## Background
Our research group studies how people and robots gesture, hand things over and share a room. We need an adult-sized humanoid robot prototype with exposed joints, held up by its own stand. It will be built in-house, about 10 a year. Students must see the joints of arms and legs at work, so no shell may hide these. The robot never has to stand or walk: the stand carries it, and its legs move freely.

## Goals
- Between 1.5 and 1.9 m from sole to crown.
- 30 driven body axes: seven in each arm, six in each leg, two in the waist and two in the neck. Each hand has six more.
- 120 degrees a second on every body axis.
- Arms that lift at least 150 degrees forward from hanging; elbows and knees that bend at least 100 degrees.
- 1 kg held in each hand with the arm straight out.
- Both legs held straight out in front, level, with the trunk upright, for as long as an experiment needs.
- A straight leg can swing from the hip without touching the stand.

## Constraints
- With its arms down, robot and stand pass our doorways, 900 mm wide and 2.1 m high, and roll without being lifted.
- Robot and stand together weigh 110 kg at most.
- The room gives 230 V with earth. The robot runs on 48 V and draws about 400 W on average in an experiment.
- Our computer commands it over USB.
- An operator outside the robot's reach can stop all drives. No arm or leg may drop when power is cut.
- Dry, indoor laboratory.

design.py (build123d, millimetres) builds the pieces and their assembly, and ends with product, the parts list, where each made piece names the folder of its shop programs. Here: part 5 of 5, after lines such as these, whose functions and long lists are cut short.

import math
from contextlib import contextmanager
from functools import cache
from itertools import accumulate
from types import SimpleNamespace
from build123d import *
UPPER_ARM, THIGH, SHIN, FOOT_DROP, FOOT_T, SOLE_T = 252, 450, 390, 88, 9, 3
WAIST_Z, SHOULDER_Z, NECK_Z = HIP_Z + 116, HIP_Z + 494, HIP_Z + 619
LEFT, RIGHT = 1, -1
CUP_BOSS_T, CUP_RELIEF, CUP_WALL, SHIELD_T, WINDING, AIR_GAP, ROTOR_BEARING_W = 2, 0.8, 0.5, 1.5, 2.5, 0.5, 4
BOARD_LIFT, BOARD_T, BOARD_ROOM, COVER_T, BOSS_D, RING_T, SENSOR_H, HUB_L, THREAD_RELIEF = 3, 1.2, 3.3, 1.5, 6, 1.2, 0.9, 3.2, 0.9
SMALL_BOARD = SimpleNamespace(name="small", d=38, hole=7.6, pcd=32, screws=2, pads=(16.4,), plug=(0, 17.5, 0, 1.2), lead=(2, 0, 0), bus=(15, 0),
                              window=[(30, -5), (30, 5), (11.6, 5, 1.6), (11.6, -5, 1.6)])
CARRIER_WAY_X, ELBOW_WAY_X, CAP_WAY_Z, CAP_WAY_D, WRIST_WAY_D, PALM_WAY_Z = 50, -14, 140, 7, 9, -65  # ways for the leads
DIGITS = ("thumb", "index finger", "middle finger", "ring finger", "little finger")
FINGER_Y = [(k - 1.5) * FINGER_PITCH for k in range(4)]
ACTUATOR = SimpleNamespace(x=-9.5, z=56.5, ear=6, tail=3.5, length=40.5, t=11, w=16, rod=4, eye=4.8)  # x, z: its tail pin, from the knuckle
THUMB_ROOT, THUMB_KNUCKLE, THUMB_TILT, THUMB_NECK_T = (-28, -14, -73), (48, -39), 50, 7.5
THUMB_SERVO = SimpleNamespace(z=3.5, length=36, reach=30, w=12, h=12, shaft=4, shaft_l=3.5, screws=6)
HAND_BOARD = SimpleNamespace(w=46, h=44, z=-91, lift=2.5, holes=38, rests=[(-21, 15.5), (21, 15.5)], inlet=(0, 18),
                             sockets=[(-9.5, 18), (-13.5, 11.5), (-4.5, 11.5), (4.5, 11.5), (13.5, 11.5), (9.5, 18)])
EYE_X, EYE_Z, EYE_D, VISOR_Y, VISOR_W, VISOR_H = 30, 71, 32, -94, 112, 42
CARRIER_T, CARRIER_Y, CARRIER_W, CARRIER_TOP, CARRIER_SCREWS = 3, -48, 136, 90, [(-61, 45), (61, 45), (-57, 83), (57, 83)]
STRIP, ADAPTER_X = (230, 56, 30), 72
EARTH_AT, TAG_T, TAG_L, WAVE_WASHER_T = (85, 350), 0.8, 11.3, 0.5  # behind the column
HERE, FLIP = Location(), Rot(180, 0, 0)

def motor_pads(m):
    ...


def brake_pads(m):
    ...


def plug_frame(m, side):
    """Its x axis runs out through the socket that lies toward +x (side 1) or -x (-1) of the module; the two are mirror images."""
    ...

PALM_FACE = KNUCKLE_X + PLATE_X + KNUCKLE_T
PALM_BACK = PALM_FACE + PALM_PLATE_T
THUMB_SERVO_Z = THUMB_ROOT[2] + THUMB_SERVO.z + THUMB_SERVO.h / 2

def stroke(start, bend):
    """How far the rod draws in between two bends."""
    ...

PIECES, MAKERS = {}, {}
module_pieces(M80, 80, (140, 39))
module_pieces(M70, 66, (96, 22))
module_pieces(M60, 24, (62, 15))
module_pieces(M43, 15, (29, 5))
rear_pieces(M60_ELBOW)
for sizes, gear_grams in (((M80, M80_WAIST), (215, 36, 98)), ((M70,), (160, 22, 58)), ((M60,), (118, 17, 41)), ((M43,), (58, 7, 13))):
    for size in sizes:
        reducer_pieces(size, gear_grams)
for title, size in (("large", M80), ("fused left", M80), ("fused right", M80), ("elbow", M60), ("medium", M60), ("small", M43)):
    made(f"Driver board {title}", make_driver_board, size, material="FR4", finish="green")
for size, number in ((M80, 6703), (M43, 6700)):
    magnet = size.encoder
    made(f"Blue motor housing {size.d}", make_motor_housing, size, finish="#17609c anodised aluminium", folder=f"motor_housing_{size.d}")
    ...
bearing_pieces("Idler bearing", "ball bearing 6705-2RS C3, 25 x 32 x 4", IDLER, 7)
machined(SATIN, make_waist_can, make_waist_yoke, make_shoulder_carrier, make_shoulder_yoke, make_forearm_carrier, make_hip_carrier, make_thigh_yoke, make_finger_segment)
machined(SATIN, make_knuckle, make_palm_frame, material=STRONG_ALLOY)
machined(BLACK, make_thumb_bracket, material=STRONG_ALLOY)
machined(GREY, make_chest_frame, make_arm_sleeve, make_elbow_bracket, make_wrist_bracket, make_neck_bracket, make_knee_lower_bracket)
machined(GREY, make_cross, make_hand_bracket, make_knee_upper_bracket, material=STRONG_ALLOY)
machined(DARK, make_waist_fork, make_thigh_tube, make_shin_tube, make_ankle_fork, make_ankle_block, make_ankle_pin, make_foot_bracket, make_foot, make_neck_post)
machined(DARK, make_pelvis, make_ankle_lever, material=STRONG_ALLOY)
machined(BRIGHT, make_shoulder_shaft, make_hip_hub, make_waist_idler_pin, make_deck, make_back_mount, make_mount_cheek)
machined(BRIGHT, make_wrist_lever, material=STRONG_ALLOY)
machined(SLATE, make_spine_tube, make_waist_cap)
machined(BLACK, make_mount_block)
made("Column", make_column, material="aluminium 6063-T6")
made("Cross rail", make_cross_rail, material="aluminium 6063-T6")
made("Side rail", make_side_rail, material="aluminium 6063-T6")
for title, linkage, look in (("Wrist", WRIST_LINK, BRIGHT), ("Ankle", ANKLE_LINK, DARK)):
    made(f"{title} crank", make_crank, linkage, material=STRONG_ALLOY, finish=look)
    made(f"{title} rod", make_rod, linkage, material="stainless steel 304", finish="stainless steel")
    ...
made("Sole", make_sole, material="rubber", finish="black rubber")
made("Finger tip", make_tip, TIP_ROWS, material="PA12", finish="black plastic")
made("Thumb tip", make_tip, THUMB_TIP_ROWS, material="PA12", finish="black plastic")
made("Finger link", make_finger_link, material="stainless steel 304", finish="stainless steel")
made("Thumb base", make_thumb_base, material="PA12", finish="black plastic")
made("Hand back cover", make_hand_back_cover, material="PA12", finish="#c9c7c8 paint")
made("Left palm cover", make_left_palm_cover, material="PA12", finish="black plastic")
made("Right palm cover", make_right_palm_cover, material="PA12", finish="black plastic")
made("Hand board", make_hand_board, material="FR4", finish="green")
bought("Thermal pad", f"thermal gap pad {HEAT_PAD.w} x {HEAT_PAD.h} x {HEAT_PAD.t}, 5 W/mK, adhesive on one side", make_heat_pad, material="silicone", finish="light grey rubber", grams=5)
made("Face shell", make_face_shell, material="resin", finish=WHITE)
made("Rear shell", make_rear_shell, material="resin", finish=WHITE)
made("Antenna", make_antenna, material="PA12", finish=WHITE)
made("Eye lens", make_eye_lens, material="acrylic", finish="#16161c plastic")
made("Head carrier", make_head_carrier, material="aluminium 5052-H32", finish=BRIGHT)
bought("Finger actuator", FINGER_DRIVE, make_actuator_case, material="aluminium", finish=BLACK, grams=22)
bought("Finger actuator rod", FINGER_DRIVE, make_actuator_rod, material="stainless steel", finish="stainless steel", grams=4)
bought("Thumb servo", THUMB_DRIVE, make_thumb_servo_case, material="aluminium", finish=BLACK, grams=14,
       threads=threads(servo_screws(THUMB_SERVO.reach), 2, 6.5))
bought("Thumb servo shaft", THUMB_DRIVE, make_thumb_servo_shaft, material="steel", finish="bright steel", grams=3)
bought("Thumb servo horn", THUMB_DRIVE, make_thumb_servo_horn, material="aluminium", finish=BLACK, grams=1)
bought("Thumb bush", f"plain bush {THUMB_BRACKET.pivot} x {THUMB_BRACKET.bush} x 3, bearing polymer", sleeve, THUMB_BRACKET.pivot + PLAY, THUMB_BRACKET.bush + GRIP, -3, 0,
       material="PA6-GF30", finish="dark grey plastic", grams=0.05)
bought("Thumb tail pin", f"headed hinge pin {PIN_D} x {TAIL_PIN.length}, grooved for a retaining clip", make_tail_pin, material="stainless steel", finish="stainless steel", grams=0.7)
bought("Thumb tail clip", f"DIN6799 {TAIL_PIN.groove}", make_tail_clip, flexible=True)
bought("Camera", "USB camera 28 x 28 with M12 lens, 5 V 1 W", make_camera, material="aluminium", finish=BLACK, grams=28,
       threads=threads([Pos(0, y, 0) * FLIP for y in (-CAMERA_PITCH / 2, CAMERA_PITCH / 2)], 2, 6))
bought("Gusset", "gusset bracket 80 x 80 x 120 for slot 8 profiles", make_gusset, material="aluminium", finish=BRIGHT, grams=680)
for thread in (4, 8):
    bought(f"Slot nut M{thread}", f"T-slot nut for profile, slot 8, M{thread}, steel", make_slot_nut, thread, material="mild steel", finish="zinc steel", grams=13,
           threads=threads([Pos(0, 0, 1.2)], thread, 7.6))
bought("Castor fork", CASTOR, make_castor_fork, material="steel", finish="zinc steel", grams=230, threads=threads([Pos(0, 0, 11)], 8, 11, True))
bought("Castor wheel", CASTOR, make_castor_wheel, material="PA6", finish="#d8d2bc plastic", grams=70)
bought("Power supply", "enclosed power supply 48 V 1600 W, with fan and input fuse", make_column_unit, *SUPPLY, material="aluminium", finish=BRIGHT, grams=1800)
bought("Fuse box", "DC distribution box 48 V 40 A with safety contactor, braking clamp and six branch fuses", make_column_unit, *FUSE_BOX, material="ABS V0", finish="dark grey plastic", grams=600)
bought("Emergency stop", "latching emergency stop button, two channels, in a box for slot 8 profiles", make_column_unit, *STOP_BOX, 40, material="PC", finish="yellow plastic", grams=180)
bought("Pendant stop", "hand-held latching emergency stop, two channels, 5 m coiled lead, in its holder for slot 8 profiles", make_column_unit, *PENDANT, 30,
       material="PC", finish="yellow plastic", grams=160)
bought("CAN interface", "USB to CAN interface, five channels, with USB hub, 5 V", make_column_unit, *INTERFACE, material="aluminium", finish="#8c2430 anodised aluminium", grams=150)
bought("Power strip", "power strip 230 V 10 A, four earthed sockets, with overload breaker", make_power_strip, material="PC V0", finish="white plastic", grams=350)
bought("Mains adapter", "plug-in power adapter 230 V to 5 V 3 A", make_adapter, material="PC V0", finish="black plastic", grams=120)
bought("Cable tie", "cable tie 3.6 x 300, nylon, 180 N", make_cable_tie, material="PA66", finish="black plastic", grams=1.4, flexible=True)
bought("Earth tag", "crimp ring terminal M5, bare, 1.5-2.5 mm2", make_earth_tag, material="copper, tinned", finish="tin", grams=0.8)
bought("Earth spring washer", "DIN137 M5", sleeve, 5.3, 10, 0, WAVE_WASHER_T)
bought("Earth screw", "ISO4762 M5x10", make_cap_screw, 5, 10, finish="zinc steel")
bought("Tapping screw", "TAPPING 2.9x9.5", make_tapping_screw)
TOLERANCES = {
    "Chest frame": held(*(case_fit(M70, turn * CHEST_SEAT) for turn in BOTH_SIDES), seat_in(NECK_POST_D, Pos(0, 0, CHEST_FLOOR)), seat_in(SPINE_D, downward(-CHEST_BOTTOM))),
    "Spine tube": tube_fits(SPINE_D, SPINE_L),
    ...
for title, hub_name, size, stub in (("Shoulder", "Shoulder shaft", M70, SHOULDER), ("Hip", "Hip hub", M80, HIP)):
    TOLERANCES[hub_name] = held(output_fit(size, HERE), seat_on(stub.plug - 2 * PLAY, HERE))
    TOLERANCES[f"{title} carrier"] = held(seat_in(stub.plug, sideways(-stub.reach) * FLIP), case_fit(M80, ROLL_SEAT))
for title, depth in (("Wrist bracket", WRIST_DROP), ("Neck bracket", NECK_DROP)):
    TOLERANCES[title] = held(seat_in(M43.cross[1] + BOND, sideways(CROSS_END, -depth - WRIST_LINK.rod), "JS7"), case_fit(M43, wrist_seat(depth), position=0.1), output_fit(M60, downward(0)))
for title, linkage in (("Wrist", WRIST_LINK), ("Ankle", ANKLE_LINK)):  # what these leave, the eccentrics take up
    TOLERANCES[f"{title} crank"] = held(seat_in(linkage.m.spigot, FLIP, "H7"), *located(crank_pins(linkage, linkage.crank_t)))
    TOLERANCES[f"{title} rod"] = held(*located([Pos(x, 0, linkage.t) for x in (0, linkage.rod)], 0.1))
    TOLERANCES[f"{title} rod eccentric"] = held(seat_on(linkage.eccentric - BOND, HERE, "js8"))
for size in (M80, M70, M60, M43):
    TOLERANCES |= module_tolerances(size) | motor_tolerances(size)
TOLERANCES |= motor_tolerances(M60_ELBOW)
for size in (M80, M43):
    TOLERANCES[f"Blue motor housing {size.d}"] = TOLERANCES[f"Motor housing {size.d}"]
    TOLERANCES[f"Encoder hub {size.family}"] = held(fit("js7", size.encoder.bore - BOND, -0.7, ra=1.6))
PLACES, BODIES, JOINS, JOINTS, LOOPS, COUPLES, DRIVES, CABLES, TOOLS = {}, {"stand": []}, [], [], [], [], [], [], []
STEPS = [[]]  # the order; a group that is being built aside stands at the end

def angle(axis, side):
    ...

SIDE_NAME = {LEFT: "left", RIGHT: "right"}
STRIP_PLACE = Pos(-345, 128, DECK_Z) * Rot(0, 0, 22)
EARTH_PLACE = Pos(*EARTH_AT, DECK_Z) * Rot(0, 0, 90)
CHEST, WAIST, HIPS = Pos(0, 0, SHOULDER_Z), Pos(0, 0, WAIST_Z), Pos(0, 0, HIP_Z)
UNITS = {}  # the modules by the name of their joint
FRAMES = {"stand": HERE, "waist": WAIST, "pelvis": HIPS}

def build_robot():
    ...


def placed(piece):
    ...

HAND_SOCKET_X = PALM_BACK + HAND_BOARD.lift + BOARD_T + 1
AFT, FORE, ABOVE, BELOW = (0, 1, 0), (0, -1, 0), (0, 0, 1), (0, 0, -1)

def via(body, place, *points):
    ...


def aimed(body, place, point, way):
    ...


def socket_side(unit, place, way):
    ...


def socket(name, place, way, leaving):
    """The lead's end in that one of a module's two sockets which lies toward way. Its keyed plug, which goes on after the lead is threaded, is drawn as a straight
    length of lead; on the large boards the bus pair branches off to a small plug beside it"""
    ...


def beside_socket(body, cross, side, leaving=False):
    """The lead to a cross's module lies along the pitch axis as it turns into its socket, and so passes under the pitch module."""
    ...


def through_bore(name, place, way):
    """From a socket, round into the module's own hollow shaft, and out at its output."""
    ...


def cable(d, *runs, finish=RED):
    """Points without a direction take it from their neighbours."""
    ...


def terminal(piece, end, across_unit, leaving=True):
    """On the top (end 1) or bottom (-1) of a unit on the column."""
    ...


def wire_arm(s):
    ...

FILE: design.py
def wire_hand(s):
    """Six servo leads, each of plus, ground and signal, pass from the board's sockets through the palm frame."""
    n = SIDE_NAME[s]
    palm = (f"{n} hand", FRAMES[f"{n} palm"])
    thumb, *fingers = ((body, FRAMES[body]) for body in (f"{n} {digit} actuator" for digit in DIGITS))
    for core in (-0.6, 0, 0.6):
        thumb_ends = [aimed(*palm, (core, s * (THUMB_ROOT[1] + THUMB_SERVO.w / 2), THUMB_SERVO_Z), (0, -s, 0)),
                      via(*palm, (-8, core, -76)) + aimed(*thumb, (-ACTUATOR.t / 2, core, -2 * ACTUATOR.tail), (1, 0, 0))][::s]
        ends = [thumb_ends[0], *(via(*palm, (core, y / 4 + core, -72)) + aimed(*finger, (4.2, core - math.copysign(6, y), -ACTUATOR.tail), BELOW) for y, finger in zip(FINGER_Y, fingers[::s])),
                thumb_ends[1]]
        for (y, z), end in zip(HAND_BOARD.sockets, ends):
            through_frame = [aimed(*palm, (x, y / 2 + core, PALM_WAY_Z), (-1, 0, 0)) for x in (PALM_BACK, PALM_FACE - 0.5)]
            cable(0.6, aimed(*palm, (HAND_SOCKET_X, y + 2 * core, HAND_BOARD.z + z), ABOVE), *through_frame, end, finish="black rubber")


def wire_module(unit):
    """The motor's three phases and the brake's two leads pass the rear wall to their solder pads."""
    m, way = unit.m, unit.m.way[0]
    case, board = (unit.case, unit.seat * Rot(0, 0, m.way[1])), (unit.case, unit.seat * Pos(0, 0, m.z_board) * FLIP)

    def to_pad(pad):
        off = (case[1].inverse() * board[1] * Pos(*pad)).position - Vector(way, 0, m.z_board)
        mouth = Vector(way, 0, m.z_back) + off * min(0.6, 0.4 * m.way[2] / off.length)
        return via(*case, tuple(mouth)) + aimed(*board, (*pad, 0), ABOVE)

    for k, pad in zip((-1, 0, 1), motor_pads(m)):
        cable(m.wire, aimed(*case, (way + 0.3, k * m.wire, m.z_stack_end - WINDING), BELOW), to_pad(pad), finish="copper")
    for k, pad in zip((-1, 1), brake_pads(m) if m.brake else []):
        cable(0.4, aimed(*case, (m.brake.d / 2, k, m.z_wall + AIR_GAP / 2), (1, 0, 0)), aimed(*case, (way, 1.4 * k, m.z_wall - 1.7), BELOW), to_pad(pad))


def terminator(name, place, way):
    """A plug with 120 ohms closes the bus in the last module's free socket; only its resistor's loop is drawn"""
    unit = UNITS[name]
    side, (out, along) = socket_side(unit, place, way), unit.m.board.bus
    lying = Pos(unit.m.board.plug[1] - out, 0, 0) * Rot(0, -90, 0) if unit.m.board is SMALL_BOARD else HERE
    at = (unit.case, unit.seat * plug_frame(unit.m, side) * Pos(out, side * along, unit.m.z_board - BOARD_T - 1) * lying)
    cable(0.4, aimed(*at, (0, -0.7, 0), BELOW), aimed(*at, (0, -1.5, -2.4), BELOW), aimed(*at, (0, 0, -3.9), AFT), aimed(*at, (0, 1.5, -2.4), ABOVE), aimed(*at, (0, 0.7, 0), ABOVE),
          finish="black rubber")


def wire_leg(s):
    n, black = SIDE_NAME[s], "black rubber"
    hip, yoke, thigh, shin, ankle = ((f"{n} {b}", FRAMES[f"{n} {b}"]) for b in ("hip", "thigh yoke", "thigh", "shin", "ankle"))
    pelvis, fork = ("pelvis", HIPS), (shin[0], shin[1] * Pos(0, 0, -SHIN))
    cable(3, terminal("Fuse box", -1, 34 + s * 6), via("stand", HIPS, (64 + s * 3, 345, 110), (76 + s * 3, 230, 5), (30 + s * 3, 130, -85)),
          via(*pelvis, (s * 6, 50, -30)), socket(f"{n} hip pitch", HERE, AFT, False), finish=black)
    cable(3, socket(f"{n} hip pitch", HERE, FORE, True), via(*pelvis, (s * 3, -26, -22), (s * 4, 10, -42), (s * 20, 52, -40), (s * 60, 74, -32)), via(*hip, (-s * 26, 58, -28), (-s * 14, 34, -31)),
          socket(f"{n} hip roll", hip[1], BELOW, False), finish=black)
    cable(3, socket(f"{n} hip roll", hip[1], ABOVE, True), via(*hip, (-s * 14, 35, 29), (-s * 4, 52, 6)), via(*yoke, (-s * 6, 56, -50), (-s * 30, 26, -95)),
          socket(f"{n} thigh yaw", yoke[1], (-s, 0, 0), False), finish=black)
    cable(3, through_bore(f"{n} thigh yaw", yoke[1], (s, 0, 0)), via(*thigh, (-5, 0, 80), (-9, 0, 50), (-27, -s * 3, 43), (-46, -s * 10, 28), (-55, -s * 24, -5), (-43, -s * 30, -11)),
          socket(f"{n} knee", thigh[1], (0, -s, 0), False), finish=black)
    cable(3, socket(f"{n} knee", thigh[1], (0, s, 0), True), via(*thigh, (-43, s * 31, -17)), via(*shin, (-43, s * 4, -39), (-24, 0, -46), (-10, 0, -56), (-4, 0, -90)),
          via(*fork, (-6, 0, 150), (-10, 0, 117), (-20, s * 19, 111), (-15, s * 47, 94)), socket(f"{n} ankle pitch", fork[1], (0, s, 0), False), finish=black)
    cable(2, socket(f"{n} ankle pitch", fork[1], (0, -s, 0), True), via(*fork, (-16, -s * 33, 66), (-18, -s * 10, 48), (-20, s * 28, 48)), via(*ankle, (-6, 35, 39)),
          socket(f"{n} ankle roll", ankle[1], ABOVE, False), finish=black)


def wire_trunk():
    chest, neck, head, waist = ("stand", CHEST), ("stand", Pos(0, 0, NECK_Z)), ("head", FRAMES["head"]), ("stand", WAIST)
    cable(2, terminal("Fuse box", 1, 26), via(*chest, (68, 345, -110), (80, 240, -30), (40, 120, 20), (22, 52, 58)), socket("neck pitch", HERE, AFT, False))
    cable(2, socket("neck pitch", HERE, FORE, True), via(*neck, (25, -29, -58), (39, -14, -50), (35, 19, -33)), beside_socket("neck cross", FRAMES["neck cross"], -1),
          socket("neck yaw", HERE, AFT, False))
    cable(3, terminal("Fuse box", 1, -26), via(*waist, (-70, 345, 200), (-80, 240, 163), (-40, 130, 123)), *(aimed(*waist, (0, y, CAP_WAY_Z), FORE) for y in (52, 36)),
          via(*waist, (6, 25, 140), (25, 16, 138)), socket("waist yaw", HERE, (1, 0, 0), False))
    cable(3, through_bore("waist yaw", HERE, (-1, 0, 0)), via("waist", WAIST, (6, 2, 49), (22, 22, 40)), via("pelvis", WAIST, (29, 47, 11), (25, 43, -11)), socket("waist pitch", HERE, AFT, False))
    for s in (LEFT, RIGHT):
        cable(2, aimed(*head, (s * EYE_X, CARRIER_Y - CARRIER_T, EYE_Z), AFT), via(*head, (s * 20, 10, 58), (s * 5, 40, 10)), via(*neck, (s * 4, 52, -56)),
              via(*chest, (50 + s * 3, 150, 5), (92 + s * 3, 250, -70)), terminal("CAN interface", 1, s * 18, False), finish="black rubber")


def wire_stand():
    black = "black rubber"
    cable(7, terminal("Power supply", 1, -36), via("stand", HERE, (-42, 362, 1050)), terminal("Fuse box", -1, -42, False), finish=black)
    cable(4, terminal("Emergency stop", -1, -29), via("stand", HERE, (-31, 363, 1540)), terminal("Fuse box", 1, -14, False), finish=black)
    cable(4, terminal("Pendant stop", -1, 0), via("stand", HERE, (0, 393, 1425), (0, 393, 1285), (-18, 365, 1050), (4, 360, 1010), (26, 362, 1050)),
          terminal("Fuse box", -1, 20, False), finish=black)  # its coils are drawn as a plain cord
    cable(4, terminal("Fuse box", 1, 16), via("stand", HERE, (50, 352, 1450), (76, 310, 1415)), terminal("CAN interface", 1, -6, False), finish=black)
    cable(4, terminal("CAN interface", -1, 18), via("stand", HERE, (100, 215, 1050), (122, 190, 800), (82, 196, 560), (10, 200, 470)), finish="#2a3fb0 rubber")  # to the controller, which is left out
    cable(4, aimed("stand", STRIP_PLACE, (ADAPTER_X + 36, 0, STRIP[2] + 18), (1, 0, 0)), via("stand", HERE, (-160, 300, 250), (-70, 420, 290), (72, 400, 330), (72, 320, 700)),
          terminal("CAN interface", -1, -18, False), finish=black)
    cable(7, aimed("stand", STRIP_PLACE, (STRIP[0] / 2, 0, 14), (1, 0, 0)), via("stand", HERE, (-175, 290, 176), (-120, 385, 190), (-66, 385, 250)), terminal("Power supply", -1, -36, False),
          finish="light grey rubber")
    cable(2.4, terminal("Power supply", -1, 30), via("stand", HERE, (50, 378, 240), (80, 396, 192)), aimed("stand", EARTH_PLACE, (TAG_L, 0, 2), (-1, 0, 0)), finish="#9cb82a rubber")  # earth
    cable(8, aimed("stand", STRIP_PLACE, (-STRIP[0] / 2, 0, 14), (-1, 0, 0)), via("stand", HERE, (-505, 30, 130), (-500, -80, 8), (-500, -300, 5)), finish=black)  # to the mains


def wire_robot():
    for side in (LEFT, RIGHT):
        wire_arm(side)
        wire_hand(side)
        wire_leg(side)
    for unit in UNITS.values():
        wire_module(unit)
    wire_trunk()
    wire_stand()
    for side in SIDE_NAME.values():
        terminator(f"{side} ankle roll", FRAMES[f"{side} ankle"], BELOW)
    for name in ("waist pitch", "neck yaw"):
        terminator(name, HERE, FORE)


def grasp(side, bend):
    """Moves of the five actuators that bring the knuckles of a hand to this bend, the thumb's to 20 degrees at most."""
    return {f"{SIDE_NAME[side]} {d}": stroke(angle(d, side), min(bend, 20) if d == "thumb" else bend) for d in DIGITS}


POSES = [
    {"neck yaw": -35, "left shoulder roll": 50, "left elbow": -45, "left upper arm yaw": 25, "left wrist pitch": -50, "left wrist roll": 28, **grasp(LEFT, 4),
     "right shoulder pitch": 35, "right upper arm yaw": 15, "right forearm yaw": -52, "right wrist pitch": 14, **grasp(RIGHT, 4)},
    {"neck yaw": 25, "neck pitch": 12, "left elbow": -10, "left forearm yaw": 60, "left wrist pitch": 0, "left shoulder pitch": 25, "left thumb swing": -30, "right elbow": -20,
     "right shoulder roll": 8, "right wrist roll": 15, "right thumb swing": -20, **grasp(RIGHT, 62),
     "right hip pitch": 32, "right knee": 38, "right thigh yaw": 10, "right ankle pitch": -10, "right ankle roll": 8},
    {"neck yaw": 0, "neck pitch": -8, "waist yaw": -12, "waist pitch": 4, "left hip pitch": 50, "left knee": 65, "left hip roll": 10, "left thigh yaw": 12, "left ankle pitch": -18,
     "left ankle roll": 10, "right hip pitch": 4, "right knee": 6, "right hip roll": 3, "right thigh yaw": 0, "right ankle pitch": 0, "right ankle roll": 0,
     "left elbow": -65, "right elbow": 10},
]


def show():
    rest = {drive["joint"]: 0 for drive in DRIVES}
    return [{"move": pose, "seconds": 1.5} for pose in [*accumulate(POSES, lambda held, pose: held | pose, initial=rest)][1:] + [rest]]


if __name__ == "__main__":
    build_robot()
    assembly = Compound(children=[
        *placed("Bearing housing 80"),  # Bearing housing 80
        *placed("Output flange 80"),  # Output flange 80
        *placed("Clamp disc 80"),  # Clamp disc 80
        *placed("Bearing shield 80"),  # Bearing shield 80
        *placed("Rear cover 80"),  # Rear cover 80
        *placed("Output tube 80"),  # Output tube 80
        *placed("Rotor shaft 80"),  # Rotor shaft 80
        *placed("Motor housing 80"),  # Motor housing 80
        *placed("Brake body 80"),  # Brake body 80
        *placed("Brake disc 80"),  # Brake disc 80
        *placed("Output bearing 80 outer ring"),  # Output bearing 80 outer ring
        *placed("Output bearing 80 inner ring"),  # Output bearing 80 inner ring
        *placed("Bearing shim 80"),  # Bearing shim 80
        *placed("Output seal 80"),  # Output seal 80
        *placed("Motor stator 80"),  # Motor stator 80
        *placed("Motor rotor 80"),  # Motor rotor 80
        *placed("Bearing housing 70"),  # Bearing housing 70
        *placed("Output flange 70"),  # Output flange 70
        *placed("Clamp disc 70"),  # Clamp disc 70
        *placed("Bearing shield 70"),  # Bearing shield 70
        *placed("Rear cover 70"),  # Rear cover 70
        *placed("Output tube 70"),  # Output tube 70
        *placed("Rotor shaft 70"),  # Rotor shaft 70
        *placed("Motor housing 70"),  # Motor housing 70
        *placed("Brake body 70"),  # Brake body 70
        *placed("Brake disc 70"),  # Brake disc 70
        *placed("Output bearing 70 outer ring"),  # Output bearing 70 outer ring
        *placed("Output bearing 70 inner ring"),  # Output bearing 70 inner ring
        *placed("Bearing shim 70"),  # Bearing shim 70
        *placed("Output seal 70"),  # Output seal 70
        *placed("Motor stator 70"),  # Motor stator 70
        *placed("Motor rotor 70"),  # Motor rotor 70
        *placed("Bearing housing 60"),  # Bearing housing 60
        *placed("Output flange 60"),  # Output flange 60
        *placed("Clamp disc 60"),  # Clamp disc 60
        *placed("Bearing shield 60"),  # Bearing shield 60
        *placed("Rear cover 60"),  # Rear cover 60
        *placed("Output tube 60"),  # Output tube 60
        *placed("Rotor shaft 60"),  # Rotor shaft 60
        *placed("Motor housing 60"),  # Motor housing 60
        *placed("Output bearing 60 outer ring"),  # Output bearing 60 outer ring
        *placed("Output bearing 60 inner ring"),  # Output bearing 60 inner ring
        *placed("Bearing shim 60"),  # Bearing shim 60
        *placed("Output seal 60"),  # Output seal 60
        *placed("Motor stator 60"),  # Motor stator 60
        *placed("Motor rotor 60"),  # Motor rotor 60
        *placed("Bearing housing 43"),  # Bearing housing 43
        *placed("Output flange 43"),  # Output flange 43
        *placed("Clamp disc 43"),  # Clamp disc 43
        *placed("Bearing shield 43"),  # Bearing shield 43
        *placed("Rear cover 43"),  # Rear cover 43
        *placed("Output tube 43"),  # Output tube 43
        *placed("Rotor shaft 43"),  # Rotor shaft 43
        *placed("Motor housing 43"),  # Motor housing 43
        *placed("Output bearing 43 outer ring"),  # Output bearing 43 outer ring
        *placed("Output bearing 43 inner ring"),  # Output bearing 43 inner ring
        *placed("Bearing shim 43"),  # Bearing shim 43
        *placed("Output seal 43"),  # Output seal 43
        *placed("Motor stator 43"),  # Motor stator 43
        *placed("Motor rotor 43"),  # Motor rotor 43
        *placed("Output tube 60 elbow"),  # Output tube 60 elbow
        *placed("Rotor shaft 60 elbow"),  # Rotor shaft 60 elbow
        *placed("Motor housing 60 elbow"),  # Motor housing 60 elbow
        *placed("Brake body 60"),  # Brake body 60
        *placed("Brake disc 60"),  # Brake disc 60
        *placed("Circular spline 80"),  # Circular spline 80
        *placed("Flexspline 80"),  # Flexspline 80
        *placed("Wave generator 80"),  # Wave generator 80
        *placed("Circular spline 80 waist"),  # Circular spline 80 waist
        *placed("Flexspline 80 waist"),  # Flexspline 80 waist
        *placed("Wave generator 80 waist"),  # Wave generator 80 waist
        *placed("Circular spline 70"),  # Circular spline 70
        *placed("Flexspline 70"),  # Flexspline 70
        *placed("Wave generator 70"),  # Wave generator 70
        *placed("Circular spline 60"),  # Circular spline 60
        *placed("Flexspline 60"),  # Flexspline 60
        *placed("Wave generator 60"),  # Wave generator 60
        *placed("Circular spline 43"),  # Circular spline 43
        *placed("Flexspline 43"),  # Flexspline 43
        *placed("Wave generator 43"),  # Wave generator 43
        *placed("Driver board large"),  # Driver board large
        *placed("Driver board fused left"),  # Driver board fused left
        *placed("Driver board fused right"),  # Driver board fused right
        *placed("Driver board elbow"),  # Driver board elbow
        *placed("Driver board medium"),  # Driver board medium
        *placed("Driver board small"),  # Driver board small
        *placed("Blue motor housing 80"),  # Blue motor housing 80
        *placed("Encoder hub large"),  # Encoder hub large
        *placed("Rotor bearing large outer ring"),  # Rotor bearing large outer ring
        *placed("Rotor bearing large inner ring"),  # Rotor bearing large inner ring
        *placed("Wave spring large"),  # Wave spring large
        *placed("Encoder ring large"),  # Encoder ring large
        *placed("Rotor bush large"),  # Rotor bush large
        *placed("Blue motor housing 43"),  # Blue motor housing 43
        *placed("Encoder hub small"),  # Encoder hub small
        *placed("Rotor bearing small outer ring"),  # Rotor bearing small outer ring
        *placed("Rotor bearing small inner ring"),  # Rotor bearing small inner ring
        *placed("Wave spring small"),  # Wave spring small
        *placed("Encoder ring small"),  # Encoder ring small
        *placed("Rotor bush small"),  # Rotor bush small
        *placed("Idler bearing outer ring"),  # Idler bearing outer ring
        *placed("Idler bearing inner ring"),  # Idler bearing inner ring
        *placed("Waist can"),  # Waist can
        *placed("Waist yoke"),  # Waist yoke
        *placed("Shoulder carrier"),  # Shoulder carrier
        *placed("Shoulder yoke"),  # Shoulder yoke
        *placed("Forearm carrier"),  # Forearm carrier
        *placed("Hip carrier"),  # Hip carrier
        *placed("Thigh yoke"),  # Thigh yoke
        *placed("Finger segment"),  # Finger segment
        *placed("Knuckle"),  # Knuckle
        *placed("Palm frame"),  # Palm frame
        *placed("Thumb bracket"),  # Thumb bracket
        *placed("Chest frame"),  # Chest frame
        *placed("Arm sleeve"),  # Arm sleeve
        *placed("Elbow bracket"),  # Elbow bracket
        *placed("Wrist bracket"),  # Wrist bracket
        *placed("Neck bracket"),  # Neck bracket
        *placed("Knee lower bracket"),  # Knee lower bracket
        *placed("Cross"),  # Cross
        *placed("Hand bracket"),  # Hand bracket
        *placed("Knee upper bracket"),  # Knee upper bracket
        *placed("Waist fork"),  # Waist fork
        *placed("Thigh tube"),  # Thigh tube
        *placed("Shin tube"),  # Shin tube
        *placed("Ankle fork"),  # Ankle fork
        *placed("Ankle block"),  # Ankle block
        *placed("Ankle pin"),  # Ankle pin
        *placed("Foot bracket"),  # Foot bracket
        *placed("Foot"),  # Foot
        *placed("Neck post"),  # Neck post
        *placed("Pelvis"),  # Pelvis
        *placed("Ankle lever"),  # Ankle lever
        *placed("Shoulder shaft"),  # Shoulder shaft
        *placed("Hip hub"),  # Hip hub
        *placed("Waist idler pin"),  # Waist idler pin
        *placed("Deck"),  # Deck
        *placed("Back mount"),  # Back mount
        *placed("Mount cheek"),  # Mount cheek
        *placed("Wrist lever"),  # Wrist lever
        *placed("Spine tube"),  # Spine tube
        *placed("Waist cap"),  # Waist cap
        *placed("Mount block"),  # Mount block
        *placed("Column"),  # Column
        *placed("Cross rail"),  # Cross rail
        *placed("Side rail"),  # Side rail
        *placed("Wrist crank"),  # Wrist crank
        *placed("Wrist rod"),  # Wrist rod
        *placed("Wrist rod eccentric"),  # Wrist rod eccentric
        *placed("Wrist shoulder screw, thread lock"),  # Wrist shoulder screw, thread lock
        *placed("Wrist rod bush"),  # Wrist rod bush
        *placed("Ankle crank"),  # Ankle crank
        *placed("Ankle rod"),  # Ankle rod
        *placed("Ankle rod eccentric"),  # Ankle rod eccentric
        *placed("Ankle shoulder screw, thread lock"),  # Ankle shoulder screw, thread lock
        *placed("Ankle rod bush"),  # Ankle rod bush
        *placed("Sole"),  # Sole
        *placed("Finger tip"),  # Finger tip
        *placed("Thumb tip"),  # Thumb tip
        *placed("Finger link"),  # Finger link
        *placed("Thumb base"),  # Thumb base
        *placed("Hand back cover"),  # Hand back cover
        *placed("Left palm cover"),  # Left palm cover
        *placed("Right palm cover"),  # Right palm cover
        *placed("Hand board"),  # Hand board
        *placed("Thermal pad"),  # Thermal pad
        *placed("Face shell"),  # Face shell
        *placed("Rear shell"),  # Rear shell
        *placed("Antenna"),  # Antenna
        *placed("Eye lens"),  # Eye lens
        *placed("Head carrier"),  # Head carrier
        *placed("Finger actuator"),  # Finger actuator
        *placed("Finger actuator rod"),  # Finger actuator rod
        *placed("Thumb servo"),  # Thumb servo
        *placed("Thumb servo shaft"),  # Thumb servo shaft
        *placed("Thumb servo horn"),  # Thumb servo horn
        *placed("Thumb bush"),  # Thumb bush
        *placed("Thumb tail pin"),  # Thumb tail pin
        *placed("Thumb tail clip"),  # Thumb tail clip
        *placed("Camera"),  # Camera
        *placed("Gusset"),  # Gusset
        *placed("Slot nut M4"),  # Slot nut M4
        *placed("Slot nut M8"),  # Slot nut M8
        *placed("Castor fork"),  # Castor fork
        *placed("Castor wheel"),  # Castor wheel
        *placed("Power supply"),  # Power supply
        *placed("Fuse box"),  # Fuse box
        *placed("Emergency stop"),  # Emergency stop
        *placed("Pendant stop"),  # Pendant stop
        *placed("CAN interface"),  # CAN interface
        *placed("Power strip"),  # Power strip
        *placed("Mains adapter"),  # Mains adapter
        *placed("Cable tie"),  # Cable tie
        *placed("Earth tag"),  # Earth tag
        *placed("Earth spring washer"),  # Earth spring washer
        *placed("Earth screw"),  # Earth screw
        *placed("Tapping screw"),  # Tapping screw
        *placed("Cap screw M8x20, thread lock"),  # Cap screw M8x20, thread lock
        *placed("Cap screw M8x25, thread lock"),  # Cap screw M8x25, thread lock
        *placed("Cap screw M8x30, thread lock"),  # Cap screw M8x30, thread lock
        *placed("Dowel pin 6x20"),  # Dowel pin 6x20
        *placed("Cap screw M8x16, thread lock"),  # Cap screw M8x16, thread lock
        *placed("Cap screw M6x16, thread lock"),  # Cap screw M6x16, thread lock
        *placed("Cap screw M4x12, nylon patch"),  # Cap screw M4x12, nylon patch
        *placed("Grommet 7"),  # Grommet 7
        *placed("Cap screw M3x12, thread lock"),  # Cap screw M3x12, thread lock
        *placed("Cap screw M6x20, thread lock"),  # Cap screw M6x20, thread lock
        *placed("Dowel pin 3x16"),  # Dowel pin 3x16
        *placed("Cap screw M4x18, thread lock"),  # Cap screw M4x18, thread lock
        *placed("Cap screw M2x5, thread lock"),  # Cap screw M2x5, thread lock
        *placed("Cap screw M3x30, thread lock"),  # Cap screw M3x30, thread lock
        *placed("Cap screw M2x8, thread lock"),  # Cap screw M2x8, thread lock
        *placed("Dowel pin 3x8"),  # Dowel pin 3x8
        *placed("Dowel pin 3x6"),  # Dowel pin 3x6
        *placed("Cap screw M3x40, thread lock"),  # Cap screw M3x40, thread lock
        *placed("Dowel pin 4x16"),  # Dowel pin 4x16
        *placed("Countersunk screw M3x6, thread lock"),  # Countersunk screw M3x6, thread lock
        *placed("Cap screw M3x16, thread lock"),  # Cap screw M3x16, thread lock
        *placed("Cap screw M3x10, thread lock"),  # Cap screw M3x10, thread lock
        *placed("Countersunk screw M3x10, thread lock"),  # Countersunk screw M3x10, thread lock
        *placed("Cap screw M6x25, thread lock"),  # Cap screw M6x25, thread lock
        *placed("Countersunk screw M4x12, thread lock"),  # Countersunk screw M4x12, thread lock
        *placed("Dowel pin 3x12"),  # Dowel pin 3x12
        *placed("Cap screw M3x14, thread lock"),  # Cap screw M3x14, thread lock
        *placed("Cap screw M2.5x25, thread lock"),  # Cap screw M2.5x25, thread lock
        *placed("Cap screw M2.5x30, thread lock"),  # Cap screw M2.5x30, thread lock
        *placed("Dowel pin 2.5x8"),  # Dowel pin 2.5x8
        *placed("Dowel pin 2.5x12"),  # Dowel pin 2.5x12
        *placed("Cap screw M2x12, thread lock"),  # Cap screw M2x12, thread lock
        *placed("Cap screw M2x20, thread lock"),  # Cap screw M2x20, thread lock
        *placed("Cap screw M2x25, thread lock"),  # Cap screw M2x25, thread lock
        *placed("Dowel pin 4x12"),  # Dowel pin 4x12
        *placed("Cap screw M2.5x8, thread lock"),  # Cap screw M2.5x8, thread lock
        *placed("Countersunk screw M4x16, thread lock"),  # Countersunk screw M4x16, thread lock
        *placed("Cap screw M2x16, thread lock"),  # Cap screw M2x16, thread lock
        *placed("Grommet 14"),  # Grommet 14
        *placed("Cap screw M2.5x10, thread lock"),  # Cap screw M2.5x10, thread lock
        *placed("Cap screw M2x30, thread lock"),  # Cap screw M2x30, thread lock
        *placed("Cap screw M2x6, thread lock"),  # Cap screw M2x6, thread lock
        *placed("Grommet 9"),  # Grommet 9
        *placed("Dowel pin 2.5x14"),  # Dowel pin 2.5x14
        *placed("Dowel pin 2.5x6"),  # Dowel pin 2.5x6
        *placed("Countersunk screw M3x8, thread lock"),  # Countersunk screw M3x8, thread lock
    ])
    product = {
        "name": "Exposed-joint humanoid robot on a show stand",
        "yearly": 10,
        "pieces": PIECES,
        "tolerances": TOLERANCES,
        "bodies": BODIES,
        "joins": JOINS,
        "joints": JOINTS,
        "loops": LOOPS,
        "couples": COUPLES,
        # Both legs held straight out ask 70 N m of the waist's pitch drive, which is rated 72; its brake holds 96, an elbow's 20.
        "drives": DRIVES,
        "tools": TOOLS,
        # 230 V: mains cord, power strip with its breaker, grey cord to the supply, whose earth also goes to a screw of its own in the deck.
        # The adapter gives the CAN interface 5 V, 3 A.
        # 48 V, 33 A: supply to the fuse box; the controller shares this out, as no move asks full torque at full speed of all drives together.
        # The two channels of the stop button and of the pendant, in series, drop the box's contactor, which cuts all drives. The brakes of waist, hips, knees, shoulders and elbows then close;
        # wrists, ankles and neck have none, and their light links settle against the gearing.
        # Fused branches carry 48 V and a CAN pair in one lead from socket to socket: each leg 15 A (hip pitch to ankle roll), each arm 15 A (shoulder
        # pitch to hand), waist 10 A and neck 2 A on one bus. The large boards pass 15 A through XT30 plugs and flat leads of 1.3 mm2, 3 thick.
        # Every lead has the same plug at both ends, and where leads get thinner, the fuse lies on the board before them:
        # upper arm yaw and knee, 6.3 A, for Pico-Lock plugs (6.5 A) and flat leads of 0.52 mm2 to elbow, forearm yaw and ankle pitch;
        # forearm yaw and ankle pitch, 2 A, for Pico-EZmate plugs (2 A) and cords of 0.08 mm2 to wrist, hand and ankle roll. The neck's leads are of that cord too.
        # The buses start at the CAN interface and end in 120 ohms; its blue lead goes to the controller.
        # In a module, the driver board feeds the motor's three phases and the brake's coil, makes 5 V and 3.3 V, and reads both encoder rings.
        # 7.4 V, twice 5 A: made from 48 V on each hand board, each rail for three of its six servos. The cameras take 5 V from the interface's USB hub.
        # Each lead of several cores, except the hand servos', is drawn as one cord, and of the ties that hold them to links and column only the forearms' are drawn
        "cables": CABLES,
        "order": STEPS[0],
        "show": show(),
        "spec": {"grams": 89000, "volts": 48, "watts": 400},
    }
